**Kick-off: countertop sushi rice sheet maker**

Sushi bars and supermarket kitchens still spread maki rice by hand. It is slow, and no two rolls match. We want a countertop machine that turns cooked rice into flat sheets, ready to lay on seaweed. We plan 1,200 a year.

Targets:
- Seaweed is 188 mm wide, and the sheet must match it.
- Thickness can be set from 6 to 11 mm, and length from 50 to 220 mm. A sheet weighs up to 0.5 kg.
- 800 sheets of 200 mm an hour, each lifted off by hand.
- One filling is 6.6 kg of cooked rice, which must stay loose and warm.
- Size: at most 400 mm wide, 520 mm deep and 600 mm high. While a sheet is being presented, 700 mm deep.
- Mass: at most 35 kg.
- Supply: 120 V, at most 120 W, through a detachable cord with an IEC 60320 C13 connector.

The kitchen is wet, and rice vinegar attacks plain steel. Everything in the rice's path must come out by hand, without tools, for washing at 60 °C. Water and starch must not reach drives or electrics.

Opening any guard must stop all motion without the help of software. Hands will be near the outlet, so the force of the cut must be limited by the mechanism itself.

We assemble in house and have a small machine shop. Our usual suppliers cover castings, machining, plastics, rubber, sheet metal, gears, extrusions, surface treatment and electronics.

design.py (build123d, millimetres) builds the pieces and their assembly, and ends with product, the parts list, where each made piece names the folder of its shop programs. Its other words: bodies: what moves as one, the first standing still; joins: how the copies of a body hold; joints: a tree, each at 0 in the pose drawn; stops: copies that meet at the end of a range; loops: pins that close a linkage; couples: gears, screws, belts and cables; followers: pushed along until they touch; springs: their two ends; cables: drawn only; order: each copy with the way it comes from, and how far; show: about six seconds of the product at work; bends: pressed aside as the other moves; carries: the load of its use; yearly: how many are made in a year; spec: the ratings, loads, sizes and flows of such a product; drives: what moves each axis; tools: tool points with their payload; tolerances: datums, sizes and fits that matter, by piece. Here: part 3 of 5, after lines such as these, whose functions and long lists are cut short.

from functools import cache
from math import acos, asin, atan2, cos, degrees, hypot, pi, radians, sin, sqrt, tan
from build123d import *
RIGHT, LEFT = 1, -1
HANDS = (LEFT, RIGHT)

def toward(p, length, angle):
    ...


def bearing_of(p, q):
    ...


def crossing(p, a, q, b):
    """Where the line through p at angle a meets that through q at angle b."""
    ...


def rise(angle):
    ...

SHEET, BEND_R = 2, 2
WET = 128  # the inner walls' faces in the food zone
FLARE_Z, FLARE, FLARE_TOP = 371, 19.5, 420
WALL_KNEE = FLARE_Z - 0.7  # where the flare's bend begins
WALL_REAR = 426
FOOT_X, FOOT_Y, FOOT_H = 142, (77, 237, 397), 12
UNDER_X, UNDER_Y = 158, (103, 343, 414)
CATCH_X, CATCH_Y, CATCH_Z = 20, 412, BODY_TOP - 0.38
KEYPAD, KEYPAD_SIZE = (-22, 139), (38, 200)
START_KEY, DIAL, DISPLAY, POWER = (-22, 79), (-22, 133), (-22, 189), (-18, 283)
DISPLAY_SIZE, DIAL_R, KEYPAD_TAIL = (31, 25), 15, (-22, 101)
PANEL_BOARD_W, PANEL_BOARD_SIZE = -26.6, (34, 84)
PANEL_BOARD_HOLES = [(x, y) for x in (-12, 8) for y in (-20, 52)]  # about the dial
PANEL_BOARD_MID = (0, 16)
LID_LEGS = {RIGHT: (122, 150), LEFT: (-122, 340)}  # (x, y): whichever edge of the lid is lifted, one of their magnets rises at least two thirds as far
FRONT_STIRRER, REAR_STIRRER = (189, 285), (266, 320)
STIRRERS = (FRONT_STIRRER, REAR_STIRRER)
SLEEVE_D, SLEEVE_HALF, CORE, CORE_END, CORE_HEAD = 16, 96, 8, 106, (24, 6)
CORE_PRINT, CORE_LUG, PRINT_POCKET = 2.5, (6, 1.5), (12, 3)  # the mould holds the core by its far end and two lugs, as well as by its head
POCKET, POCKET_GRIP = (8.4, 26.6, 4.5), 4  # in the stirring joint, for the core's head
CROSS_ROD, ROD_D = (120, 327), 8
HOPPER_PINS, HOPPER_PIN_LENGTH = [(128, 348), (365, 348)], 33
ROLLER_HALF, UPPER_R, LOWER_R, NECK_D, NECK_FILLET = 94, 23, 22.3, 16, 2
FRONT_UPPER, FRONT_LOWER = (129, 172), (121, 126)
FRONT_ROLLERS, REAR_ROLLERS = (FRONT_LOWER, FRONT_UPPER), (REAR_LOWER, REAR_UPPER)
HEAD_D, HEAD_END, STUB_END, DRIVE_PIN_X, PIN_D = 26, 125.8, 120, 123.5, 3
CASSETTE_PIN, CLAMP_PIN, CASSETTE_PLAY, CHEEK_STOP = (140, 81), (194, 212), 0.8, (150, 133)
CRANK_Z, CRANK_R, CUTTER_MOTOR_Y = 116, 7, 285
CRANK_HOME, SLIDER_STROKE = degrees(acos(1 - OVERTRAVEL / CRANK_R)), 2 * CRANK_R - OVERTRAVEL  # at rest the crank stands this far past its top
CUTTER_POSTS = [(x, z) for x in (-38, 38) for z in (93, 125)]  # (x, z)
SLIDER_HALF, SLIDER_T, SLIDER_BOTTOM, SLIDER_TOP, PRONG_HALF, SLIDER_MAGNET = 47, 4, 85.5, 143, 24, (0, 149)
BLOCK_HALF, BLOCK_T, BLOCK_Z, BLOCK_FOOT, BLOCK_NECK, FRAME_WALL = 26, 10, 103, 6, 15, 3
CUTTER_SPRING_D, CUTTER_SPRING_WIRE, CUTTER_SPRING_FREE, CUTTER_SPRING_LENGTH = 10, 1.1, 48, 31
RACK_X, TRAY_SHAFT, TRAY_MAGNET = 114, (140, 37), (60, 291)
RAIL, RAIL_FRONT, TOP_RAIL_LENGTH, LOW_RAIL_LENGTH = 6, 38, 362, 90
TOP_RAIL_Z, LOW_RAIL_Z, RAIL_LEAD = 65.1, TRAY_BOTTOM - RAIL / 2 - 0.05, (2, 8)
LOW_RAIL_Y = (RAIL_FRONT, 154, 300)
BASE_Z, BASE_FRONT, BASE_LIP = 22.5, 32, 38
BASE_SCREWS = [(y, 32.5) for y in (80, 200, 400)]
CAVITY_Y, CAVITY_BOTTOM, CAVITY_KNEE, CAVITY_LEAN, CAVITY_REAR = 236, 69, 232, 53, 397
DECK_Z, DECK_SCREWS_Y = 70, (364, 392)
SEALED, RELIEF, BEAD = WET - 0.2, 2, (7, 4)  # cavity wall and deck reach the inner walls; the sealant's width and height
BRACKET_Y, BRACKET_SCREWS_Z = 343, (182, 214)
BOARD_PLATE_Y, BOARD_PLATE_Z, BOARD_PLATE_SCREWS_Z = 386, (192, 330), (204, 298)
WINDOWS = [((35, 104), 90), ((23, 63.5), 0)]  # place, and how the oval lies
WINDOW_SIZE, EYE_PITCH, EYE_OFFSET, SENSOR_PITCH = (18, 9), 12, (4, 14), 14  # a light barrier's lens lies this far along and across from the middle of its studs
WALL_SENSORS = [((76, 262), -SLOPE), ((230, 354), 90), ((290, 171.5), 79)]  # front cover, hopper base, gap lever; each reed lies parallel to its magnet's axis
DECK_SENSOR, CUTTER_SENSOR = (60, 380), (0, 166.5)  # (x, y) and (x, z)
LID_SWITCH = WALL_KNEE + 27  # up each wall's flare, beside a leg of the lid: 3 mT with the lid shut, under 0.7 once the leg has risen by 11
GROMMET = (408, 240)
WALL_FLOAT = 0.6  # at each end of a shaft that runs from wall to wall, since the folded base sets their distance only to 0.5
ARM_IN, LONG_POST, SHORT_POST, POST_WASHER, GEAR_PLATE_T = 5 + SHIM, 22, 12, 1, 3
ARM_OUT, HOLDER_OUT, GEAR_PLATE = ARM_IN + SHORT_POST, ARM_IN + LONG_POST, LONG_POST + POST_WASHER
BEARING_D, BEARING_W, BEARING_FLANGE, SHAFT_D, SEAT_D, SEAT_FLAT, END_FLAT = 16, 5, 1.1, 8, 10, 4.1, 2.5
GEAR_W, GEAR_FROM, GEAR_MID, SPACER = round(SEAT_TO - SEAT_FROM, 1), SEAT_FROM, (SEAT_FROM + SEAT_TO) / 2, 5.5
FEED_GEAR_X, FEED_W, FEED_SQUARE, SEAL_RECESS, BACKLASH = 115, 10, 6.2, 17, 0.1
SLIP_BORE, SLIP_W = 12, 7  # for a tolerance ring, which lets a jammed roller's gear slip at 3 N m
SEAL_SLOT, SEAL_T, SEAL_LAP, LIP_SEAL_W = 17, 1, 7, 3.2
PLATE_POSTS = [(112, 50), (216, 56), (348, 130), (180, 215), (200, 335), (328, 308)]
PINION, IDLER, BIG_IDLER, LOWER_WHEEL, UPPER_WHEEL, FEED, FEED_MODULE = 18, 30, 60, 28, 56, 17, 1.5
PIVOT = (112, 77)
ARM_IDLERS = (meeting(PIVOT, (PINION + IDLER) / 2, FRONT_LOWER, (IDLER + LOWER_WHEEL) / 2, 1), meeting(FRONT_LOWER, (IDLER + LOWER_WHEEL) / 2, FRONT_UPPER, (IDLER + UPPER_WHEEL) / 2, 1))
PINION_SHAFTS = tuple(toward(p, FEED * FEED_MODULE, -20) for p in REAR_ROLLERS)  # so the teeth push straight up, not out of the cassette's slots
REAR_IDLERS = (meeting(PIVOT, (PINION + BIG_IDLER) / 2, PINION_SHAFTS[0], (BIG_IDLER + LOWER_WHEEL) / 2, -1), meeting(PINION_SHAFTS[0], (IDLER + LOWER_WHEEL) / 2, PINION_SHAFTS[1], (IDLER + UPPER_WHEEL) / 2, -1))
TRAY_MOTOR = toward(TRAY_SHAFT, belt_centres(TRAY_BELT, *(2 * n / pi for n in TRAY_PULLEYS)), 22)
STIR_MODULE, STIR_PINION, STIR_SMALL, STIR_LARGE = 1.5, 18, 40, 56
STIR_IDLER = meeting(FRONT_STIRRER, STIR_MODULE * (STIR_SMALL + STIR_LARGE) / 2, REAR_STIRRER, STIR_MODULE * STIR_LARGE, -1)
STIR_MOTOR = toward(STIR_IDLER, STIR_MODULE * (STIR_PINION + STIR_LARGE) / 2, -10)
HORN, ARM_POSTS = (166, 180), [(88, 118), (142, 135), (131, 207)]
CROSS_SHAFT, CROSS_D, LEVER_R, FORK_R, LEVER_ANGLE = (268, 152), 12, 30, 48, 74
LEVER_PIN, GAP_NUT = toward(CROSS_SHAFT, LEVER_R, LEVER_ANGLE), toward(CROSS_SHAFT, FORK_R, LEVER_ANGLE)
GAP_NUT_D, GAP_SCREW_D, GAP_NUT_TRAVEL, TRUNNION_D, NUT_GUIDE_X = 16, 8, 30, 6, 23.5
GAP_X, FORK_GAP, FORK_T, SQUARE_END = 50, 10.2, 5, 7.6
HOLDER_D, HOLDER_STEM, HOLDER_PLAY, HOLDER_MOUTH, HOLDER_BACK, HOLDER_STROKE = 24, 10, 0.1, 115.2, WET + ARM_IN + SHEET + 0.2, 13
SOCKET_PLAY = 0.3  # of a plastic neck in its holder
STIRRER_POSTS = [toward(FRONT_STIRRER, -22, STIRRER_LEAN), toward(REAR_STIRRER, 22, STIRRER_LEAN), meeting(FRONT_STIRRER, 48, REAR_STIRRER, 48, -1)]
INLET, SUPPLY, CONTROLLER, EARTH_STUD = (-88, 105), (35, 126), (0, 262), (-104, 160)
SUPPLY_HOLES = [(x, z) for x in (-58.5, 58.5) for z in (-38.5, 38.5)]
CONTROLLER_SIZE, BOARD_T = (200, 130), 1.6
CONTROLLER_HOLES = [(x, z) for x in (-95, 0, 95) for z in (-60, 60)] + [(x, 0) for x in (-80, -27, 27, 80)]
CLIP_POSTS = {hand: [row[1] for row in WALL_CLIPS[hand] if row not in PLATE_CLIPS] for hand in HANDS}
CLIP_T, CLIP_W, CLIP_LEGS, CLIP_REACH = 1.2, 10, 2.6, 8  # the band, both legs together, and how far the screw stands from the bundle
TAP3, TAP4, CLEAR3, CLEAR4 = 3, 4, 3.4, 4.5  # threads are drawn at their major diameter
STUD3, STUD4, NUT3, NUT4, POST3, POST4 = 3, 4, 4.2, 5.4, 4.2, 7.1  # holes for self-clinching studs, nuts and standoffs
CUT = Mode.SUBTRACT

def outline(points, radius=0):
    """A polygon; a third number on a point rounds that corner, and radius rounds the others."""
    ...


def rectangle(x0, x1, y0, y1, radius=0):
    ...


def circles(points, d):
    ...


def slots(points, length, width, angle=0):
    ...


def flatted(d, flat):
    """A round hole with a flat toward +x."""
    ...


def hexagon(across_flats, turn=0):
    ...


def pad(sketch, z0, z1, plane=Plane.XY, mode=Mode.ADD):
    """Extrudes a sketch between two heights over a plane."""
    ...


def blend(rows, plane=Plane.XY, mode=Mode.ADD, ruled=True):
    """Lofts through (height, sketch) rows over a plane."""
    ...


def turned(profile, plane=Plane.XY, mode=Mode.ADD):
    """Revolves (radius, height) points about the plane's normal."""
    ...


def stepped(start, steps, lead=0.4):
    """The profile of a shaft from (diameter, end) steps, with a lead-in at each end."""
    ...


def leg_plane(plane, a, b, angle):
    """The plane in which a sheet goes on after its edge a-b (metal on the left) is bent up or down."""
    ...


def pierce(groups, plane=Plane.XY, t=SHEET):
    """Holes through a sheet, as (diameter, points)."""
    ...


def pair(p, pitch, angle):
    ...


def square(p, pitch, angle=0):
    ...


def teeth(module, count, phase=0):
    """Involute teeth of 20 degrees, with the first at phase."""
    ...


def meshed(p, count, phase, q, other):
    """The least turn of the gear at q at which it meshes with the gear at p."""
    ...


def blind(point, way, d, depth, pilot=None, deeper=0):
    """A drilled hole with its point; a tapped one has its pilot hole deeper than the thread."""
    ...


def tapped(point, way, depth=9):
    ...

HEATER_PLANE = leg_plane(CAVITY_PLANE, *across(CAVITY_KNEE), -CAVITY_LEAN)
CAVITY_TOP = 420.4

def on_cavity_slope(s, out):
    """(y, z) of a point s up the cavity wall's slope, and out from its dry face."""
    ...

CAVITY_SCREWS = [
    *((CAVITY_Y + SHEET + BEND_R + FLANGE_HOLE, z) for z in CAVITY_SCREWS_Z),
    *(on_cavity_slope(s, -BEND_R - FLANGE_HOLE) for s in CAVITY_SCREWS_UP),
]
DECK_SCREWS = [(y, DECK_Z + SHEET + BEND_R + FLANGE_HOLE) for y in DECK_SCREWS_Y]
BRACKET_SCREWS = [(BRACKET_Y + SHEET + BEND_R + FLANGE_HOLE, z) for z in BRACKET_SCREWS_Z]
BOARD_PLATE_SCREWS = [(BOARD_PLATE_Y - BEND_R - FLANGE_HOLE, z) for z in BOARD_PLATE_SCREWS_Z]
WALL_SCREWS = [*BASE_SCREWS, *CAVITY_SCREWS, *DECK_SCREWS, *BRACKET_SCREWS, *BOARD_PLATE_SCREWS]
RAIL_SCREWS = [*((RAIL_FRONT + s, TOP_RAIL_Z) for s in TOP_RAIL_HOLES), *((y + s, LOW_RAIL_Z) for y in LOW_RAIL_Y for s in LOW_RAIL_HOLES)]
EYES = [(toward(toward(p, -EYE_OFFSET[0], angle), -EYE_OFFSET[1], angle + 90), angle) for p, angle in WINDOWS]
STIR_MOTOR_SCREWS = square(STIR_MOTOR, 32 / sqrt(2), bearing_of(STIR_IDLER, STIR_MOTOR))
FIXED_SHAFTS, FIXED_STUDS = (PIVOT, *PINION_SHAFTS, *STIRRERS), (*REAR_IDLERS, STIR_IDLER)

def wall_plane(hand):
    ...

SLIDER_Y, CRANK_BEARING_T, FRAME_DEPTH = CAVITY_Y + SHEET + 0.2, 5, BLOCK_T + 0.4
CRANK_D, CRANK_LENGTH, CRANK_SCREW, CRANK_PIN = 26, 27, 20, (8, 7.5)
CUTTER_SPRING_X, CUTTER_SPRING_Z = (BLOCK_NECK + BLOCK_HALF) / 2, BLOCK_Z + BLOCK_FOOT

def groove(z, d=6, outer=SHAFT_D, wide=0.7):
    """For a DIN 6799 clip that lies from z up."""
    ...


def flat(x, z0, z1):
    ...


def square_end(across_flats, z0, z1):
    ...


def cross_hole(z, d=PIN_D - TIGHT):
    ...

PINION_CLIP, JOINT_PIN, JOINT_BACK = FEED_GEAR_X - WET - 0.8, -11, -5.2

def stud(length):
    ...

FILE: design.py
def make_long_stud():
    return stud(GEAR_PLATE - SHEET)


LINK_CLIP = 2 * SHEET + 0.3


def make_link_pin():
    with BuildPart() as pin:
        turned(stepped(-1.5, [(9, 0), (5.95, 6.5)], 0.3))
        groove(LINK_CLIP, 5)
    return pin.part


POST_CLIP = HOLDER_OUT + SHEET + 1.1


def make_pivot_post():
    with BuildPart() as post:
        turned(stepped(SHEET, [(16, ARM_IN - 1), (SHAFT_D, POST_CLIP + 2.5)]))
        groove(POST_CLIP)
        tapped((0, 0, SHEET), (0, 0, 1))
    return post.part


HOLDER_CLIP = HOLDER_OUT + SHEET + 0.05


def make_roller_holder():
    """A sprung socket for the right end of a forming roller or a stirrer."""
    mouth, back, r = HOLDER_MOUTH - WET, HOLDER_BACK - WET, (NECK_D + SOCKET_PLAY) / 2
    head, seat, stem = (HOLDER_D - HOLDER_PLAY) / 2, HOLDER_STEM / 2 + 1.5, (HOLDER_STEM - HOLDER_PLAY) / 2
    shoulder = HOLDER_OUT - HOLDER_STROKE  # it centres the spring, and ends the stroke on the outer plate
    floor, (pocket, deep) = STUB_END - WET, PRINT_POCKET
    with BuildPart() as holder:
        turned([(0, floor + deep), (pocket / 2, floor + deep), (pocket / 2, floor), (r, floor), (r, mouth + 0.5), (r + 0.5, mouth), (r + 1.7, mouth), (head, mouth + 7), (head, back), (seat, back), (seat, shoulder), (stem, shoulder), (stem, HOLDER_CLIP + 3.1), (stem - 0.4, HOLDER_CLIP + 3.5), (0, HOLDER_CLIP + 3.5)])
        groove(HOLDER_CLIP, 8, wide=1)
    return holder.part


JOINT_D, JOINT_END = 32, CORE_END - POCKET_GRIP - WET


def make_stirring_joint():
    with BuildPart() as joint:
        turned(stepped(JOINT_END, [(JOINT_D, JOINT_BACK)], 1))
        blind((0, 0, JOINT_BACK), (0, 0, -1), SHAFT_D, 11.6, 7.8, 1)
        cross_hole(JOINT_PIN)
        wide, long, deep = POCKET
        pad(rectangle(-wide / 2, wide / 2, -long / 2, long / 2, 2), JOINT_END, JOINT_END + deep, mode=CUT)
    return joint.part


CROSS_END = WET + ARM_IN + SHEET - 0.1


def make_cross_shaft():
    with BuildPart() as shaft:
        shoulder = WET - 1 - WALL_FLOAT
        turned(stepped(-CROSS_END, [(SEAT_D, -shoulder), (CROSS_D, shoulder), (SEAT_D, CROSS_END)]))
        for hand in HANDS:
            square_end(SQUARE_END, *sorted((hand * (WET + ARM_IN), hand * CROSS_END)))
            tapped((0, 0, hand * CROSS_END), (0, 0, -hand))
    return shaft.part


def make_gap_nut():
    with BuildPart() as nut:
        end = NUT_GUIDE_X + SHEET + 1
        turned(stepped(-end, [(TRUNNION_D, 0.2 - FORK_GAP), (GAP_NUT_D, FORK_GAP - 0.2), (TRUNNION_D, end)]))
        cross_hole(0, GAP_SCREW_D)  # Tr8 x 2, as the motor's screw
    return nut.part


TRAY_PINION_W, TRAY_HUB_R = 8, 7.5
TRAY_PINION_X, TRAY_HUB_END = RACK_X - TRAY_PINION_W / 2, WET - BEARING_FLANGE - WALL_FLOAT
TRAY_SCREW_X, TRAY_PULLEY_Z = (TRAY_PINION_X + TRAY_PINION_W + TRAY_HUB_END) / 2, 4.5


def make_tray_shaft():
    with BuildPart() as shaft:
        turned(stepped(-WET - 4, [(SHAFT_D, -TRAY_PINION_X), (SEAT_D, TRAY_PINION_X), (SHAFT_D, WET + 21)]))
        for z in (-TRAY_SCREW_X, TRAY_SCREW_X, WET + TRAY_PULLEY_Z + 3.5):
            flat(3.5, z - 3, z + 3)
    return shaft.part


def make_tray_pinion():
    end = TRAY_HUB_END - TRAY_PINION_X
    with BuildPart() as pinion:
        pad(teeth(1, PINION), 0, TRAY_PINION_W)
        turned([(0, TRAY_PINION_W), (TRAY_HUB_R, TRAY_PINION_W), (TRAY_HUB_R, end - 0.5), (5.2, end - 0.5), (5.2, end), (0, end)])
        pad(circles([(0, 0)], SHAFT_D + 0.02), 0, end, mode=CUT)
        pad(circles([(0, TRAY_SCREW_X - TRAY_PINION_X)], TAP3), 0, 8, Plane.YZ, CUT)
    return pinion.part


STIR_PINION_Z, STIR_PINION_W, STIR_PINION_SCREW, STIR_HUB_D, STIR_PINION_END = 7.7, 8.5, 11, 16, 19


def make_stirrer_pinion():
    """Its hub runs in a bush in the gear plate, which takes half of the teeth's force off the motor's shaft."""
    with BuildPart() as pinion:
        pad(teeth(STIR_MODULE, STIR_PINION), 0, STIR_PINION_W)
        r = STIR_HUB_D / 2
        turned([(0, STIR_PINION_W), (r, STIR_PINION_W), (r, STIR_PINION_END - 0.6), (r - 0.6, STIR_PINION_END), (0, STIR_PINION_END)])
        pad(circles([(0, 0)], SHAFT_D + 0.02), 0, STIR_PINION_END, mode=CUT)
        pad(circles([(0, STIR_PINION_SCREW)], TAP4), 0, 10, Plane.YZ, CUT)
    return pinion.part


# How each gear stands, so that all teeth mesh.
STIR_IDLER_TURN = meshed(FRONT_STIRRER, STIR_SMALL, 0, STIR_IDLER, STIR_LARGE)
REAR_STIRRER_TEETH = meshed(STIR_IDLER, STIR_LARGE, STIR_IDLER_TURN, REAR_STIRRER, STIR_LARGE)
STIR_MOTOR_TURN = meshed(STIR_IDLER, STIR_LARGE, STIR_IDLER_TURN, STIR_MOTOR, STIR_PINION)


def train(gears):
    turns = [0]
    for (p, count), (q, other) in zip(gears, gears[1:]):
        turns.append(meshed(p, count, turns[-1], q, other))
    return turns[1:]


FRONT_TURNS = train([(PIVOT, PINION), (ARM_IDLERS[0], IDLER), (FRONT_LOWER, LOWER_WHEEL), (ARM_IDLERS[1], IDLER), (FRONT_UPPER, UPPER_WHEEL)])
REAR_TURNS = train([(PIVOT, PINION), (REAR_IDLERS[0], BIG_IDLER), (PINION_SHAFTS[0], LOWER_WHEEL), (REAR_IDLERS[1], IDLER), (PINION_SHAFTS[1], UPPER_WHEEL)])
FEED_TURNS = [meshed(p, FEED, turn, q, FEED) for p, turn, q in zip(PINION_SHAFTS, REAR_TURNS[1::2], REAR_ROLLERS)]


GEAR_BORE, FEED_PINION_BORE, FEED_GEAR_BORE, BUSH_SEAT = (SEAT_D + 0.04, SEAT_FLAT + 0.02), (SHAFT_D + 0.06, END_FLAT + 0.04), (FEED_SQUARE + 0.06, 0.6), 12


def steel_gear(module, count, bore=None, phase=0):
    """A round bore takes a bush or a tolerance ring; the others sit on their shafts' flats."""
    with BuildPart() as gear:
        pad(teeth(module, count, phase), 0, GEAR_W)
        pad(circles([(0, 0)], bore) if bore else flatted(*GEAR_BORE), 0, GEAR_W, mode=CUT)
    return gear.part


def make_front_stirrer_gear():
    return steel_gear(STIR_MODULE, STIR_SMALL)


def make_rear_stirrer_gear():
    return steel_gear(STIR_MODULE, STIR_LARGE, phase=-REAR_STIRRER_TEETH)


def make_intermediate_gear():
    return steel_gear(STIR_MODULE, STIR_LARGE, BUSH_SEAT)


def make_roller_gear():
    return steel_gear(1, LOWER_WHEEL)


def make_slip_gear(bore=SLIP_BORE):
    return steel_gear(1, LOWER_WHEEL, bore)


def make_upper_roller_gear():
    return steel_gear(1, UPPER_WHEEL, SLIP_BORE)


def make_idler():
    return steel_gear(1, IDLER, BUSH_SEAT)


def make_big_idler():
    return steel_gear(1, BIG_IDLER, BUSH_SEAT)


def make_feed_gear():
    """Acetal, so that it runs dry on its steel pinion, and goes to the sink with the cassette."""
    half, corner = FEED_GEAR_BORE[0] / 2, FEED_GEAR_BORE[1]
    with BuildPart() as gear:
        pad(teeth(FEED_MODULE, FEED), 0, FEED_W)
        pad(rectangle(-half, half, -half, half, corner), 0, FEED_W, mode=CUT)
    return gear.part


def make_feed_pinion():
    """Its recess reaches over the shaft's lip seal."""
    with BuildPart() as pinion:
        pad(teeth(FEED_MODULE, FEED), 0, FEED_W)
        pad(flatted(*FEED_PINION_BORE), 0, FEED_W, mode=CUT)
        pad(circles([(0, 0)], SEAL_RECESS), GEAR_W, FEED_W, mode=CUT)
    return pinion.part


SPRING_D, SPRING_WIRE, SPRING_FREE, SPRING_LENGTH = 16, 1, 27, round(WET + HOLDER_OUT - HOLDER_BACK, 1)


def coil_spring(d, wire, length):
    with BuildPart() as spring:
        pad(circles([(0, 0)], d), 0, length)
        pierce([(d - 2 * wire, [(0, 0)])], t=length)
    return spring.part


def make_holder_spring():
    return coil_spring(SPRING_D, SPRING_WIRE, SPRING_LENGTH)


def make_cutter_spring():
    return coil_spring(CUTTER_SPRING_D, CUTTER_SPRING_WIRE, CUTTER_SPRING_LENGTH)


def circuit_board(size, middle, holes, lugs=()):
    with BuildPart() as board:
        pad(rectangle(middle[0] - size[0] / 2, middle[0] + size[0] / 2, middle[1] - size[1] / 2, middle[1] + size[1] / 2), 0, BOARD_T)
        pierce([(3.2, holes)], t=BOARD_T)
        if lugs:
            pad(slots(lugs, 2.8, 1.5), 0, BOARD_T, mode=CUT)
    return board.part


def make_controller_board():
    return circuit_board(CONTROLLER_SIZE, (0, 0), CONTROLLER_HOLES)


def make_panel_board():
    return circuit_board(PANEL_BOARD_SIZE, PANEL_BOARD_MID, PANEL_BOARD_HOLES, pair((0, 0), 11.2, 90))  # the EC11 encoder's lugs


# ---------------------------------------------------------------- bought parts, to their catalogue sizes

def revolved(profile):
    with BuildPart() as part:
        turned(profile)
    return part.part


def sleeve(bore, outer, length, start=0):
    return revolved([(bore / 2, start), (outer / 2, start), (outer / 2, start + length), (bore / 2, start + length)])


def button_screw(d, length):
    head, high, key = {3: (5.7, 1.65, 2), 4: (7.6, 2.2, 2.5)}[d]
    with BuildPart() as screw:
        turned([(0, -length), (d * 0.38, -length), (d / 2, d * 0.12 - length), (d / 2, 0), (head / 2, 0), (head / 2, high * 0.35, high * 0.3), (head * 0.28, high), (0, high)])
        pad(hexagon(key), high * 0.4, high, mode=CUT)
    return screw.part


def tapping_screw():
    return revolved([(0, -13), (0.35, -13), (1.75, -10.2), (1.75, 0), (3.3, 0), (3.3, 1.7), (2.25, 2.9), (0, 2.9)])


def set_screw(d, length):
    with BuildPart() as screw:
        turned([(0, -length), (d * 0.38, -length), (d / 2, d * 0.12 - length), (d / 2, 0), (0, 0)])
        pad(hexagon(d / 2), -d * 0.4, 0, mode=CUT)
    return screw.part


def cap_screw():
    with BuildPart() as screw:
        turned([(0, -8), (1.5, -8), (2, -7.5), (2, 0), (3.5, 0), (3.5, 3.6), (3.15, 4), (0, 4)])
        pad(hexagon(3), 1.8, 4, mode=CUT)
    return screw.part


def clinch_nut(d, shank, body, high):
    return revolved([(d / 2, -0.9), (shank / 2, -0.9), (shank / 2, 0), (body / 2, 0), (body / 2, high), (d / 2, high)])


def lock_nut_m3():
    with BuildPart() as nut:
        pad(hexagon(5.5), 0, 2.4)
        turned([(0, 2.4), (2.6, 2.4), (2.6, 3.6), (2.2, 4), (0, 4)])
        pierce([(3, [(0, 0)])], t=4)
    return nut.part


def thumb_screw(length, d=12, high=4, lead=0.4):
    r, count = d / 2, int(2.5 * d)
    with BuildPart() as screw:
        turned([(0, -length), (1.5, -length), (2, 0.5 - length), (2, 0), (r - lead, 0), (r, lead), (r, high - lead), (r - lead, high), (0, high)])
        pad(circles([toward((0, 0), r + 0.1, 360 * k / count) for k in range(count)], 0.7), 0, high, mode=CUT)
    return screw.part


def nut_m4():
    with BuildPart() as nut:
        pad(hexagon(7), 0, 3.2)
        pierce([(4, [(0, 0)])], t=3.2)
    return nut.part


def e_clip(groove_d, outer, t=0.7):
    """Open toward +x."""
    with BuildPart() as clip:
        turned([(groove_d / 2, 0), (outer / 2, 0), (outer / 2, t), (groove_d / 2, t)])
        pad(outline([(0, -groove_d * 0.42), (groove_d * 0.3, -groove_d * 0.42), (outer, -outer * 0.5), (outer, outer * 0.5), (groove_d * 0.3, groove_d * 0.42), (0, groove_d * 0.42)]), 0, t, mode=CUT)
    return clip.part


def dowel(d, length, lead=None):
    return revolved(stepped(0, [(d, length)], lead or d / 10))


def flanged_bush(bore, outer, length, flange):
    """The flange lies under z = 0."""
    return revolved([(bore / 2 + 0.025, -1), (flange / 2, -1), (flange / 2, 0), (outer / 2, 0), (outer / 2, length - 1.4), (outer / 2 - 0.3, length - 1), (bore / 2 + 0.025, length - 1)])


def bearing_outer_ring():
    """F688-2RS with its seals; the flange lies under z = 0."""
    low, high = -BEARING_FLANGE, BEARING_W - BEARING_FLANGE
    return revolved([(5.3, low + 0.2), (6.9, low + 0.2), (6.9, low), (9, low), (9, 0), (BEARING_D / 2, 0), (BEARING_D / 2, high - 0.2), (7.8, high), (6.9, high), (6.9, high - 0.2), (5.3, high - 0.2)])


def bearing_inner_ring():
    low, high, r = -BEARING_FLANGE, BEARING_W - BEARING_FLANGE, SHAFT_D / 2
    return revolved([(r, low + 0.2), (r + 0.2, low), (5.25, low), (5.25, high), (r + 0.2, high), (r, high - 0.2)])


def lip_seal():
    r = SHAFT_D / 2 - 0.1  # it is stretched over its shaft
    return revolved([(r, 0), (6, 0), (6, 1.6), (5.2, 1.8), (7.6, 2.9), (7.4, LIP_SEAL_W), (r, 1.9)])


def tolerance_ring():
    """Drawn as fitted, with its waves as a plain wall."""
    with BuildPart() as ring:
        add(sleeve(SEAT_D - 0.06, SLIP_BORE + 0.06, SLIP_W))
        pad(rectangle(0, SLIP_BORE, -0.5, 0.5), 0, SLIP_W, mode=CUT)
    return ring.part


BLIND_THREAD = 9.5


def blind_standoff():
    """Its head sinks flush into the sheet and clinches there, and is left off."""
    with BuildPart() as post:
        pad(circles([(0, 0)], POST4), 0, LONG_POST)
        pad(circles([(0, 0)], TAP4), LONG_POST - BLIND_THREAD, LONG_POST, mode=CUT)
    return post.part


def rubber_foot():
    return revolved([(2.15, 0), (10, 0), (8.5, -FOOT_H), (4.5, -FOOT_H), (4.5, -3.4), (2.15, -3.4)])


def buffer():
    return revolved([(0, 0), (6, 0), (5, -5), (0, -5)])


def grommet():
    return revolved([(7.5, -2), (10, -2), (11.2, 0), (10, 0), (10, SHEET), (12.5, SHEET), (12.5, 4, 0.8), (7.5, 4)])


def stepper_case(side, length, pitch, pilot, thread, shaft):
    """The flange's face lies on z = 0, the body below it, the plug toward -y."""
    s, c = side / 2, 4.5
    corners = lambda c: outline([p for k in range(4) for p in (toward((0, 0), hypot(s, s - c), 90 * k + degrees(atan2(s - c, s))), toward((0, 0), hypot(s, s - c), 90 * k + degrees(atan2(s, s - c))))])
    with BuildPart() as case:
        pad(corners(c), -length, 9 - length)
        pad(corners(c + 3), 9 - length, -8)
        pad(corners(c), -8, 0)
        pad(circles([(0, 0)], pilot), 0, 1.6)
        pad(rectangle(-8, 8, -s - 3.5, -s), 1 - length, 8 - length)
        pad(circles(square((0, 0), pitch), thread), -1.5 * thread - 0.5, 0, mode=CUT)
        pad(circles([(0, 0)], shaft + 0.1), -12, 2, mode=CUT)
    return case.part


def gear_motor_case(d, gearbox, can, boss, circle, thread):
    with BuildPart() as case:
        end = -gearbox - can
        turned([(0, end - 4), (6, end - 4), (6, end), (d / 2 - 1, end), (d / 2 - 0.1, end + 1), (d / 2 - 0.1, -gearbox - 1), (d / 2 - 1, -gearbox), (d / 2, -gearbox), (d / 2, 0), (boss / 2, 0), (boss / 2, 2.5), (0, 2.5)])
        for x in (-d / 3, d / 3):
            pad(rectangle(x - 0.3, x + 0.3, -2, 2), end - 6, end)
        pad(circles(square((0, 0), circle / sqrt(2)), thread), -thread - 4, 0, mode=CUT)
        pad(circles([(0, 0)], SHAFT_D + 0.1), -12, 3, mode=CUT)
    return case.part


def motor_shaft(d, length, flat_x=None, flat_length=15):
    with BuildPart() as shaft:
        turned(stepped(-12, [(d, length)]))
        if flat_x:
            flat(flat_x, length - flat_length, length)
    return shaft.part


def pulley(pitch, count, bore, hub, face, thread=TAP3):
    """The hub stands on z = 0, with a set screw toward +x."""
    r = pitch * count / 2 / pi - pitch / 8
    with BuildPart() as wheel:
        turned([(bore / 2, 0), (hub / 2, 0), (hub / 2, 7), (r + 2.2, 7), (r + 2.2, 8), (r, 8), (r, 8 + face), (r + 2.2, 8 + face), (r + 2.2, 9 + face), (bore / 2, 9 + face)])
        pad(circles([toward((0, 0), r - pitch / 10, 360 * k / count) for k in range(count)], pitch * 0.6), 8, 8 + face, mode=CUT)
        pad(circles([(0, 3.5)], thread), 0, hub, Plane.YZ, CUT)
    return wheel.part


def belt(pitch, counts, centres, width):
    """Round a pulley at the origin and one on +x; its teeth are left off."""
    def loop(grow):
        r1, r2 = (pitch * n / 2 / pi - pitch / 8 + grow for n in counts)
        a = 90 + degrees(asin((r2 - r1) / centres))
        with BuildSketch() as sketch:
            with BuildLine():
                p, q = (0, 0), (centres, 0)
                ThreePointArc(toward(p, r1, a), toward(p, r1, 180), toward(p, r1, -a))
                Line(toward(p, r1, -a), toward(q, r2, -a))
                ThreePointArc(toward(q, r2, -a), toward(q, r2, 0), toward(q, r2, a))
                Line(toward(q, r2, a), toward(p, r1, a))
            make_face()
        return sketch.sketch

    with BuildPart() as band:
        pad(loop(pitch * 0.4), -width / 2, width / 2)
        pad(loop(0), -width / 2, width / 2, mode=CUT)
    return band.part


def cable_clip(d):
    """The cables run along y, and the screw stands at +x."""
    r, bend, screw = (d + CLIP_T) / 2, 1 + CLIP_T / 2, d / 2 + CLIP_REACH  # to the middle of the band
    loop, upper, end = r + CLIP_T / 2, CLIP_LEGS - CLIP_T / 2, screw + CLIP_W / 2
    fall = degrees(asin((loop - upper - bend) / (r + bend)))
    knee = (r + bend) * cos(radians(fall))
    with BuildPart() as band:
        with BuildLine(Plane.XZ) as path:
            Line((end, CLIP_T / 2), (0, CLIP_T / 2))
            CenterArc((0, loop), r, -90, -270 - fall)
            CenterArc((knee, upper + bend), bend, 180 - fall, 90 + fall)
            Line((knee, upper), (end, upper))
        with BuildSketch(Plane((end, 0, CLIP_T / 2), (0, 1, 0), (-1, 0, 0))):
            Rectangle(CLIP_W, CLIP_T)
        sweep(path=path.line)
        pierce([(4.4, [(screw, 0)])], t=CLIP_LEGS)
        fillet(band.edges().filter_by(Axis.Z).group_by(Axis.X)[-1], 0.4 * CLIP_W)
    return band.part


def sensor(length, width, high, pitch):
    with BuildPart() as case:
        pad(rectangle(-length / 2, length / 2, -width / 2, width / 2, 1.5), 0, high)
        pierce([(3.2, pair((0, 0), pitch, 0))], t=high)
    return case.part


def light_barrier(hand):
    along, across = EYE_OFFSET
    with BuildPart() as case:
        pad(rectangle(-9.5, along + 10, *sorted((-4 * hand, (across + 6) * hand)), 1.5), 0, 8)
        pierce([(3.2, pair((0, 0), EYE_PITCH, 0))], t=8)
    return case.part


def power_supply():
    """Its base lies on z = 0, the terminals at -x."""
    with BuildPart() as supply:
        pad(rectangle(-62.5, 79.5, -48.5, 48.5), 0, 30)
        pad(rectangle(-79.5, -62.5, -48.5, 48.5), 0, 8)
        pad(rectangle(-77, -63, -34, 34), 8, 18)
        pad(circles([(-70, 9.5 * k) for k in range(-3, 4)], 6), 18, 19.5)
        pad(slots([(x, y) for x in range(-45, 70, 22) for y in range(-36, 37, 12)], 16, 4), 29, 30, mode=CUT)
        pad(circles(SUPPLY_HOLES, TAP3), 0, 2.5, mode=CUT)
    return supply.part


def mains_inlet():
    """The flange's back lies on z = 0; IEC 60320 C14."""
    with BuildPart() as inlet:
        pad(outline([(-15.5, -25.75, 3), (15.5, -25.75, 3), (15.5, -10), (25, -3, 4), (25, 3, 4), (15.5, 10), (15.5, 25.75, 3), (-15.5, 25.75, 3), (-15.5, 10), (-25, 3, 4), (-25, -3, 4), (-15.5, -10)]), 0, 3)
        pad(rectangle(-13.6, 13.6, -23.6, 23.6, 2), -24, 0)
        pad(outline([(-12.2, -5.5), (-12.2, -17), (-7.5, -21.7), (7.5, -21.7), (12.2, -17), (12.2, -5.5)]), -14, 3, mode=CUT)
        for x, y in ((-7, -11.5), (0, -15.5), (7, -11.5)):
            pad(rectangle(x - 1, x + 1, y - 2, y + 2), -14, 0)
        for x, y in ((-7, 14), (0, -15.5), (7, 14)):
            pad(rectangle(x - 0.4, x + 0.4, y - 2.4, y + 2.4), -32, -24)
        pad(rectangle(-11, 11, -3.5, 4, 1), 3, 3.6)
        pad(outline([(-9.5, 3), (9.5, 3), (9.5, 6.5), (0, 4.6), (-9.5, 4)]), -20, -8, Plane.XZ)
        pierce([(CLEAR3, pair((0, 0), 40, 0))], t=3)
    return inlet.part


def ring_terminal():
    with BuildPart() as terminal:
        pad(slots([(3, 0)], 14, 8), 0, 0.8)
        pad(circles([(0, 2.4)], 4.4), 8, 16, Plane.YZ)
        pierce([(4.3, [(0, 0)])], t=0.8)
    return terminal.part


def heater():
    with BuildPart() as mat:
        pad(rectangle(-90, 90, -45, 45, 5), 0, 6.5)
        pad(rectangle(30, 60, 0, 15, 3), 6.5, 9)
    return mat.part


def sealant_bead(hand):
    """In the corner between the cavity wall and an inner wall, from the drip edge to the top."""
    wide, high = BEAD
    top, lean = CAVITY_TOP - SHEET - BEND_R, 90 - CAVITY_LEAN

    def strip(thick):
        def run(out):
            slope = on_cavity_slope(0, SHEET + out)
            return [(CAVITY_Y - out, CAVITY_BOTTOM), (*crossing((CAVITY_Y - out, 0), 90, slope, lean), SHEET + BEND_R + out), (*crossing((CAVITY_REAR - out, 0), 90, slope, lean), BEND_R), (CAVITY_REAR - out, FLARE_Z)]

        return outline([*run(0), *run(thick)[::-1]])

    corner = lambda x: outline([(hand * (x - wide), CAVITY_REAR), (hand * x, CAVITY_REAR), (hand * x, CAVITY_REAR - high), (hand * (x - wide), CAVITY_REAR - 0.5)])
    with BuildPart() as bead:
        blend([(hand * (WET - wide), strip(0.5)), (hand * WET, strip(high))], Plane.YZ)
        blend([(FLARE_Z, corner(WET)), (top, corner(WET + (top - FLARE_Z) * rise(FLARE)))])
    return bead.part

def power_button():
    return revolved([(8.6, 1.8), (11.3, 1.8), (12.5, 0.6), (12.5, 0), (11, 0), (11, -20), (9, -20), (9, -30), (0, -30), (0, -3), (8.6, -3)])


def power_button_cap():
    return revolved([(0, -3), (8.5, -3), (8.5, 1.4), (7.9, 1.8), (6.6, 1.8), (6.6, 1.4), (5.6, 1.4), (5.6, 1.8), (0, 1.8)])


def power_button_nut():
    with BuildPart() as nut:
        pad(hexagon(25, 30), 0, 3)
        pierce([(22, [(0, 0)])], t=3)
    return nut.part


def keypad_window(play=0):
    return rectangle(DISPLAY[0] - DISPLAY_SIZE[0] / 2 + play, DISPLAY[0] + DISPLAY_SIZE[0] / 2 - play, DISPLAY[1] - DISPLAY_SIZE[1] / 2 + play, DISPLAY[1] + DISPLAY_SIZE[1] / 2 - play, 1)


def keypad():
    (x, y), (w, h) = KEYPAD, KEYPAD_SIZE
    with BuildPart() as foil:
        pad(rectangle(x - w / 2, x + w / 2, y - h / 2, y + h / 2, 4), 0, 0.6)
        turned([(0, 0.6), (10.5, 0.6), (10, 1.1), (0, 1.1)], Plane.XY.shift_origin((*START_KEY, 0)))
        pierce([(13, [DIAL])], t=0.6)
        pad(keypad_window(), 0, 0.6, mode=CUT)
    return foil.part


def keypad_glass():
    with BuildPart() as glass:
        pad(keypad_window(), 0, 0.6)
    return glass.part


def display():
    with BuildPart() as module:
        pad(rectangle(-15.5, 15.5, -15, 15, 1), -1.2, 0)
        pad(rectangle(-13.4, 13.4, -9.7, 9.7), 0, 2)
        pad(rectangle(-5, 5, -14, -10), -4.2, -1.2)
    return module.part


def encoder_body():
    with BuildPart() as body:
        pad(rectangle(-6, 6, -6.6, 6.6), 0, 6.5)
        pad(circles([(0, 0)], 7), 6.5, 11.5)
        pad(circles([(0, 0)], 6.1), 4, 11.5, mode=CUT)
    return body.part


def encoder_shaft():
    with BuildPart() as shaft:
        turned(stepped(4, [(6, 21.5)]))
        flat(1.5, 14.5, 21.5)
    return shaft.part


# ---------------------------------------------------------------- where each copy stands, what it moves with, and when it goes in

PLACES, BODIES, JOINS, ORDER = {}, {"frame": []}, [], []
EAST, WEST, REAR, FRONT, UP, DOWN = (1, 0, 0), (-1, 0, 0), (0, 1, 0), (0, -1, 0), (0, 0, 1), (0, 0, -1)
HOME, FLIP = Location(), Rot(180, 0, 0)


def at(origin, z_dir, x_dir=None):
    return Plane(origin, x_dir, z_dir).location


def radial(angle):
    return 0, *toward((0, 0), 1, angle)


def outward(hand):
    return hand, 0, 0


def bay(hand, z, p, turn=0):
    """z from a wall's wet face, looking outward."""
    return at((hand * (WET + z), *p), outward(hand), radial(turn))


def across_at(x, p=(0, 0), turn=0):
    return at((x, *p), EAST, radial(turn))


def plate(hand, z, p=(0, 0), turn=0):
    """A sheet drawn in (y, z), lying from z outward."""
    return across_at(hand * (WET + z) + min(hand, 0) * SHEET, p, turn)


def crosswise(spot, z, length):
    return spot * Pos(-length / 2, 0, z) * Rot(0, 90, 0)


def way_of(spot, way=UP):
    return [round(c, 5) for c in Vector(way).transform(Matrix(spot.wrapped.Transformation()), is_direction=True)]


def point_of(spot, p=(0, 0, 0)):
    return [round(c, 2) for c in (spot * Pos(*p)).position]


def place(piece, spots, body="frame", **joined):
    """Names these copies; joined gives the kind of join and the copy that they are joined to."""
    placed = PLACES.setdefault(piece, [])
    names = [f"{piece}-{len(placed) + k + 1}" for k in range(len(spots))]
    placed += spots
    BODIES.setdefault(body, []).extend(names)
    for kind, others in joined.items():
        JOINS.extend([name, other, kind] for name in names for other in ([others] if isinstance(others, str) else others))
    return names


def copy_in(body, word):
    return next(name for name in BODIES[body] if word in name.lower())


def put(steps, names, way=None, travel=30, **how):
    steps.append({"put": names, **({"from": list(way), "travel": travel} if way else {}), **how})
    return names[0]


def fit(steps, piece, spots, way=None, travel=30, body="frame", **joined):
    return put(steps, place(piece, spots, body, **joined), way, travel)


def screws(steps, size, spots, body="frame"):
    return fit(steps, size, spots, way_of(spots[0]), 14, body)


def clip(steps, size, spot, body):
    fit(steps, size, [spot], way_of(spot, WEST), 10, body)


def group(name, steps, way=None, travel=30, into=ORDER, **how):
    into.append({"group": name, "steps": steps})
    put(into, [f"@{name}"], way, travel, **how)


def bearing(steps, spot, housing, body, shaft_body):
    return put(steps, place("Bearing outer ring", [spot], body, press=housing) + place("Bearing inner ring", [spot], shaft_body), way_of(spot, DOWN), 10)


def motor(steps, name, spot, shaft_spot, way, travel):
    put(steps, place(f"{name} motor", [spot]) + place(f"{name} motor shaft", [shaft_spot], f"{name.lower()} rotor"), way, travel)


def hub(steps, piece, spot, body, screw, z, tip, length):
    """A wheel that slides on to its shaft, and the set screw that bears on the flat."""
    fit(steps, piece, [spot], way_of(spot), 25, body)
    screws(steps, screw, [spot * Pos(tip + length, 0, z) * Rot(0, 90, 0)], body)


def sensors(steps, piece, spots, sheet, pitch=SENSOR_PITCH, high=6):
    """Each on two studs, whose heads lie flush in the sheet's other face."""
    holes, out = [spot * Pos(way * pitch / 2, 0, 0) for spot in spots for way in (-1, 1)], way_of(spots[0])
    fit(steps, "Sensor stud", [hole * Pos(0, 0, -SHEET) for hole in holes], way_of(spots[0], DOWN), 18, press=sheet)
    fit(steps, piece, spots, out, 16)
    fit(steps, "Lock nut", [hole * Pos(0, 0, high) for hole in holes], out, 10)


def clinch(steps, spots, sheet, piece="Clinch nut M4"):
    fit(steps, piece, spots, way_of(spots[0]), 5, press=sheet)


def standoffs(steps, spot, holes, sheet):
    fit(steps, "Board standoff", [spot * Pos(*p, -10) for p in holes], way_of(spot, DOWN), 15, press=sheet)


def flanged(steps, piece, spot, holes):
    """A sheet between the walls, with the nuts in its flanges."""
    sheet = fit(steps, piece, [spot])
    for hand in HANDS:
        clinch(steps, [bay(hand, -SHEET, p) * FLIP for p in holes], sheet)
    return sheet


def magnet(steps, mouth, holder, body="frame", cap="Magnet cap"):
    """Pressed in, and shut in by a cap that is welded ultrasonically into the boss's rim."""
    fit(steps, "Magnet", [mouth], way_of(mouth, DOWN), 15, body, press=holder)
    fit(steps, cap, [mouth * FLIP], way_of(mouth, DOWN), 15, body, weld=holder)


def idler(piece, p, turn, body):
    steps, spot = [], bay(LEFT, GEAR_FROM, p, turn)
    gear = fit(steps, piece, [spot], body=body)
    fit(steps, "Idler bush", [spot], EAST, 15, body, press=gear)
    group(body, steps, WEST, 20)


def slipping(steps, shaft, wheel, p, turn, body):
    """A shaft whose gear is pressed on over a tolerance ring."""
    name = fit(steps, shaft, [bay(LEFT, 0, p, turn)], body=body)
    ring = fit(steps, "Tolerance ring", [bay(LEFT, GEAR_MID - SLIP_W / 2, p, turn)], WEST, 25, body, press=name)
    fit(steps, wheel, [bay(LEFT, GEAR_FROM, p, turn)], WEST, 25, body, press=ring)


def lid_switch(hand):
    flare = leg_plane(wall_plane(hand), (WALL_REAR, WALL_KNEE), (0, WALL_KNEE), hand * FLARE)
    return across_at(hand * WET) * flare.location * Pos(LID_LEGS[hand][1], LID_SWITCH) * (Pos(0, 0, SHEET) if hand == RIGHT else FLIP) * Rot(0, 0, 90)


def clip_spot(hand, size, p, turn):
    return bay(hand, LONG_POST if p in CLIP_POSTS[hand] else GEAR_PLATE + GEAR_PLATE_T, toward(p, -size / 2 - CLIP_REACH, turn), turn)


ROLLER_BODIES, PINION_BODIES, FEED_BODIES = ("lower roller", "upper roller"), ("lower pinion", "upper pinion"), ("lower feed roller", "upper feed roller")
STIRRER_BODIES, ARM_IDLER_BODIES = ("front stirrer", "rear stirrer"), ("first arm idler", "second arm idler")
FIXED_BODIES = ("pivot pinion", *PINION_BODIES, *STIRRER_BODIES)
SIDE = {LEFT: "left", RIGHT: "right"}
HOLDERS = {  # what carries each, how far it stands inward, its place, and the plate that stops it
    **{f"{level} holder": ("right arm", 0, p, "Outer holder plate-1") for level, p in zip(("lower", "upper"), FRONT_ROLLERS)},
    **{f"{row} holder": ("frame", ARM_IN, p, "Stirrer holder plate-1") for row, p in zip(("front", "rear"), STIRRERS)},
}
SPRINGS = []


def spring(steps, piece, spot, length, start, end, way):
    """It stands on the body start, and its far end bears on the body end."""
    name = fit(steps, piece, [spot], way, 30, end)
    SPRINGS.append({"copy": name, "from": [start, point_of(spot)], "to": [end, point_of(spot, (0, 0, length))]})


def holder(steps, body):
    carrier, inward, p, _ = HOLDERS[body]
    spring(steps, "Holder spring", bay(RIGHT, HOLDER_BACK - WET - inward, p), SPRING_LENGTH, body, carrier, WEST)
    fit(steps, "Roller holder", [bay(RIGHT, -inward, p)], WEST, 35, body)
    clip(steps, "E-clip 8", bay(RIGHT, HOLDER_CLIP - inward, p, 180), body)


def pushed_back(body):
    return {name: [HOLDER_STROKE, 0, 0] for name in BODIES[body]}


def wall_group(hand):
    steps, out, inward = [], outward(hand), outward(-hand)
    wall = fit(steps, f"{SIDE[hand].title()} wall", [across_at(hand * WET)])
    bearing(steps, bay(hand, 0, TRAY_SHAFT), wall, "frame", "tray shaft")
    fit(steps, "Cross shaft bush", [bay(hand, 0, CROSS_SHAFT)], inward, 10, press=wall)
    fit(steps, "Grommet", [bay(hand, 0, GROMMET)], out, 10, snap=wall)
    fit(steps, "Window", [plate(hand, 0, p, turn) for p, turn in WINDOWS], inward, 10, glue=wall)
    sensors(steps, "Light sender" if hand == LEFT else "Light receiver", [bay(hand, SHEET, p, turn) for p, turn in EYES], wall, EYE_PITCH, 8)
    sensors(steps, "Magnetic switch", [lid_switch(hand)], wall)
    x = hand * (WET - RAIL / 2)
    fit(steps, "Top rail", [at((x, RAIL_FRONT, TOP_RAIL_Z), REAR, UP)], inward, 10)
    fit(steps, "Low rail", [at((x, y, LOW_RAIL_Z), REAR, UP) for y in LOW_RAIL_Y], inward, 10)
    screws(steps, "Screw M3x6", [bay(hand, SHEET, p) for p in RAIL_SCREWS])
    fit(steps, "Hopper pin", [bay(hand, 0, p) * FLIP for p in HOPPER_PINS], inward, 10)
    plain_pins = [CASSETTE_PIN] if hand == LEFT else [CASSETTE_PIN, CLAMP_PIN]
    fit(steps, "Cassette pin", [bay(hand, 0, p) * FLIP for p in plain_pins], inward, 10)
    screws(steps, "Screw M4x10", [bay(hand, SHEET, p) for p in (*HOPPER_PINS, *plain_pins)])
    clinch(steps, [Pos(hand * x, y, FOOT_H + SHEET) for x, ys in ((FOOT_X, FOOT_Y), (UNDER_X, UNDER_Y)) for y in ys], wall)
    feet = [Pos(hand * FOOT_X, y, FOOT_H) for y in FOOT_Y]
    fit(steps, "Foot", feet, DOWN, 15)
    screws(steps, "Screw M4x8", [foot * Pos(0, 0, -3.4) * FLIP for foot in feet])
    if hand == LEFT:
        fit(steps, "Clamp pin", [bay(hand, 0, CLAMP_PIN) * FLIP], inward, 10)
        screws(steps, "Screw M4x8", [bay(hand, SHEET, CLAMP_PIN)])
        rings = [bearing(steps, bay(hand, SHEET, p) * FLIP, wall, "frame", body) for p, body in zip(FIXED_SHAFTS, FIXED_BODIES)]
        place("Pinion cap", [bay(hand, 0, PIVOT) * FLIP], glue=[rings[0], wall])
        fit(steps, "Long standoff", [bay(hand, 0, p) for p in PLATE_POSTS], inward, 25, press=wall)
        fit(steps, "Long stud", [bay(hand, SHEET, p) for p in FIXED_STUDS], out, 10, press=wall)
        motor(steps, "Stirrer", *[bay(hand, 0, STIR_MOTOR, turn) for turn in (bearing_of(STIR_IDLER, STIR_MOTOR), STIR_MOTOR_TURN)], inward, 30)
        screws(steps, "Cap screw M4x8", [bay(hand, SHEET, p) for p in STIR_MOTOR_SCREWS])
    else:
        fit(steps, "Pivot post", [bay(hand, 0, PIVOT)], out, 10)
        screws(steps, "Screw M4x10", [bay(hand, 0, PIVOT) * FLIP])
        spots = [bay(hand, SHEET, p, turn) for p, turn in WALL_SENSORS]
        sensors(steps, "Magnetic switch", spots[:2], wall)
        sensors(steps, "Proximity switch", spots[2:], wall)
        motor(steps, "Tray", bay(hand, 0, TRAY_MOTOR, 90), bay(hand, 0, TRAY_MOTOR, 90), inward, 30)
        screws(steps, "Screw M3x6", [bay(hand, SHEET, p) for p in square(TRAY_MOTOR, 31)])
        fit(steps, "Long standoff", [bay(hand, 0, p) for p in STIRRER_POSTS], inward, 25, press=wall)
        fit(steps, "Stirrer holder plate", [plate(hand, LONG_POST)], out, 10)
        screws(steps, "Screw M4x6", [bay(hand, LONG_POST + SHEET, p) for p in STIRRER_POSTS])
        for body in list(HOLDERS)[2:]:
            holder(steps, body)
    fit(steps, "Long standoff", [bay(hand, 0, p) for p in CLIP_POSTS[hand]], inward, 25, press=wall)
    return steps


HEATER_SPOT = HEATER_PLANE.location * Pos(0, CAVITY_KNEE + 128, 0) * Rot(0, 180, 0)
FRAME_Y, CRANK_WAY = SLIDER_Y + SLIDER_T, (sin(radians(CRANK_HOME)), 0, cos(radians(CRANK_HOME)))
CRANK_Y = FRAME_Y + FRAME_DEPTH + 0.4


def cavity_group():
    steps, back = [], CAVITY_Y + SHEET
    wall = flanged(steps, "Cavity wall", HOME, CAVITY_SCREWS)
    clinch(steps, [Pos(hand * CATCH_X, CATCH_Y, CAVITY_TOP - SHEET) * FLIP for hand in HANDS], wall)
    fit(steps, "Heater", [HEATER_SPOT], way_of(HEATER_SPOT), 10, glue=wall)
    sensors(steps, "Home sensor", [at((CUTTER_SENSOR[0], back, CUTTER_SENSOR[1]), REAR, EAST)], wall)
    fit(steps, "Slider gasket", [at((0, back, 0), REAR, WEST)], REAR, 10, glue=wall)
    slider = fit(steps, "Cutter slider", [at((0, SLIDER_Y, 0), FRONT, EAST)], REAR, 40, "slider")
    fit(steps, "Magnet", [at((SLIDER_MAGNET[0], SLIDER_Y + SLIDER_T, SLIDER_MAGNET[1]), FRONT, EAST)], REAR, 5, "slider", press=slider)
    fit(steps, "Crank block", [at((0, FRAME_Y + 0.2 + BLOCK_T, 0), FRONT, EAST)], REAR, 15, "crank block")
    for hand in HANDS:
        spring(steps, "Cutter spring", Pos(hand * CUTTER_SPRING_X, FRAME_Y + FRAME_DEPTH / 2, CUTTER_SPRING_Z), CUTTER_SPRING_LENGTH, "crank block", "slider", REAR)
    guide = []
    plate_name = fit(guide, "Crank bearing", [at((0, FRAME_Y + FRAME_DEPTH + 0.2 + CRANK_BEARING_T, 0), FRONT, EAST)])
    fit(guide, "Cutter post", [at((x, back, z), REAR, EAST) for x, z in CUTTER_POSTS], REAR, 25, press=plate_name)
    group("cutter guide", guide, REAR, 30, steps)
    screws(steps, "Screw M4x10", [at((x, CAVITY_Y, z), FRONT, EAST) for x, z in CUTTER_POSTS])
    drive, face = [], (0, CUTTER_MOTOR_Y, CRANK_Z)
    fit(drive, "Cutter motor plate", [at((0, CUTTER_MOTOR_Y, 0), FRONT, EAST)])
    motor(drive, "Cutter", at(face, FRONT, EAST), at(face, FRONT, CRANK_WAY), REAR, 25)
    screws(drive, "Screw M3x6", [at((x, CUTTER_MOTOR_Y - SHEET, z), FRONT, EAST) for x, z in square((0, CRANK_Z), 28 / sqrt(2))])
    spot = at((0, CRANK_Y, CRANK_Z), REAR, CRANK_WAY)
    crank = fit(drive, "Crank", [spot], FRONT, 20, "cutter rotor")
    screws(drive, "Set screw M4x5", [spot * Pos(3 + 5, 0, CRANK_SCREW) * Rot(0, 90, 0)], "cutter rotor")
    fit(drive, "Crank pin", [spot * Pos(CRANK_R, 0, CRANK_PIN[1] - 16)], FRONT, 10, "cutter rotor", press=crank)
    group("cutter drive", drive, REAR, 40, steps)
    screws(steps, "Screw M4x10", [at((x, CUTTER_MOTOR_Y, z), REAR, EAST) for x, z in CUTTER_POSTS])
    return steps


GAP_MOTOR_SPOT = at((GAP_X, BRACKET_Y + SHEET, GAP_NUT[1]), FRONT, DOWN)
ON_BOARD_PLATE = at((0, BOARD_PLATE_Y, 0), REAR, WEST)
CONTROLLER_SPOT = ON_BOARD_PLATE * Pos(*CONTROLLER, 10)


def frame():
    group("left wall", wall_group(LEFT))
    steps = []
    flanged(steps, "Base", Pos(0, 0, BASE_Z), BASE_SCREWS)
    group("base", steps, EAST)
    fit(ORDER, "Cross rod", [across_at(-WET, CROSS_ROD)], EAST)
    steps = []
    fit(steps, "Tray shaft", [across_at(0, TRAY_SHAFT, 90)], body="tray shaft")
    for hand in HANDS:
        hub(steps, "Tray pinion", bay(hand, TRAY_PINION_X - WET, TRAY_SHAFT, 90), "tray shaft", "Set screw M3x4", TRAY_SCREW_X - TRAY_PINION_X, 3.5, 4)
    group("tray shaft", steps, EAST)
    steps = []
    shaft = fit(steps, "Cross shaft", [across_at(0, CROSS_SHAFT, LEVER_ANGLE)], body="cross shaft")
    for x in (GAP_X - FORK_GAP - FORK_T, GAP_X + FORK_GAP):  # TIG-welded in a jig
        fit(steps, "Fork", [across_at(x, CROSS_SHAFT, LEVER_ANGLE)], EAST, 110, "cross shaft", weld=shaft)
    group("cross shaft", steps, EAST)
    group("cavity wall", cavity_group(), EAST, 280)
    steps = []
    flanged(steps, "Gap bracket", at((0, BRACKET_Y + SHEET, 0), FRONT, EAST), BRACKET_SCREWS)
    motor(steps, "Gap", GAP_MOTOR_SPOT, GAP_MOTOR_SPOT, REAR, 105)
    fit(steps, "Gap nut", [across_at(GAP_X, GAP_NUT)], FRONT, 50, "gap nut")
    for hand, turn in ((RIGHT, 90), (LEFT, -90)):
        fit(steps, "Nut guide", [GAP_MOTOR_SPOT * Pos(0, 0, SHEET) * Rot(0, 0, turn)], outward(hand), 20)
    screws(steps, "Screw M3x8", [GAP_MOTOR_SPOT * Pos(*p, 2 * SHEET) for p in square((0, 0), 31)])
    group("gap drive", steps, path=[[0, *(round(c, 2) for c in toward((0, 0), 22, LEVER_ANGLE))], [0, 22, 0], [260, 0, 0]])
    steps = []
    deck = flanged(steps, "Deck", Pos(0, 0, DECK_Z), DECK_SCREWS)
    sensors(steps, "Home sensor", [Pos(*DECK_SENSOR, DECK_Z + SHEET)], deck)
    group("deck", steps, EAST, 260)
    steps = []
    standoffs(steps, CONTROLLER_SPOT, CONTROLLER_HOLES, flanged(steps, "Board plate", ON_BOARD_PLATE, BOARD_PLATE_SCREWS))
    group("board plate", steps, path=[[0, 0, -12], [3, 0, 0], [0, 60, 0]])
    for hand in HANDS:
        if hand == RIGHT:
            group("right wall", wall_group(RIGHT), EAST, 60)
        screws(ORDER, "Screw M4x6", [bay(hand, SHEET, p) for p in WALL_SCREWS])
        screws(ORDER, "Screw M4x10", [bay(hand, SHEET, CROSS_ROD)])
    for side in SIDE.values():
        put(ORDER, place(f"{side.title()} sealant bead", [HOME], glue=["Cavity wall-1", f"{side.title()} wall-1"]), in_place="poured")


def linkage(hand):
    """Lever and link, from the cross shaft to a swing arm."""
    steps, side, out = [], SIDE[hand], outward(hand)
    fit(steps, "Lever", [plate(hand, ARM_IN, CROSS_SHAFT, LEVER_ANGLE)], body="cross shaft")
    fit(steps, "Link pin", [bay(hand, ARM_IN, LEVER_PIN)], outward(-hand), 10, "cross shaft")
    group(f"{side} lever", steps, out)
    fit(ORDER, "Washer M4", [bay(hand, ARM_IN + SHEET, CROSS_SHAFT)], out, 10, "cross shaft")
    screws(ORDER, "Screw M4x8", [bay(hand, ARM_IN + SHEET + 0.8, CROSS_SHAFT)], "cross shaft")
    fit(ORDER, "Link", [plate(hand, ARM_IN + SHEET + 0.1, HORN, bearing_of(HORN, LEVER_PIN))], out, 10, f"{side} link")
    clip(ORDER, "E-clip 5", bay(hand, ARM_IN + LINK_CLIP, HORN, 180), f"{side} arm")
    clip(ORDER, "E-clip 5", bay(hand, ARM_IN + LINK_CLIP, LEVER_PIN, 180), "cross shaft")


def spaced(p, body, wheel, turn):
    """A gear between two spacers, on a stud or on its own shaft."""
    carrier, inset = ("frame", 0) if p in FIXED_STUDS else (body, BEARING_FLANGE)
    fit(ORDER, "Spacer", [bay(LEFT, SHEET + inset, p)], WEST, 30, carrier)
    if p in FIXED_STUDS:
        idler(wheel, p, turn, body)
    else:
        fit(ORDER, wheel, [bay(LEFT, GEAR_FROM, p, turn)], WEST, 30, body)
    fit(ORDER, "Spacer", [bay(LEFT, GEAR_PLATE - inset - SPACER, p)], WEST, 30, carrier)
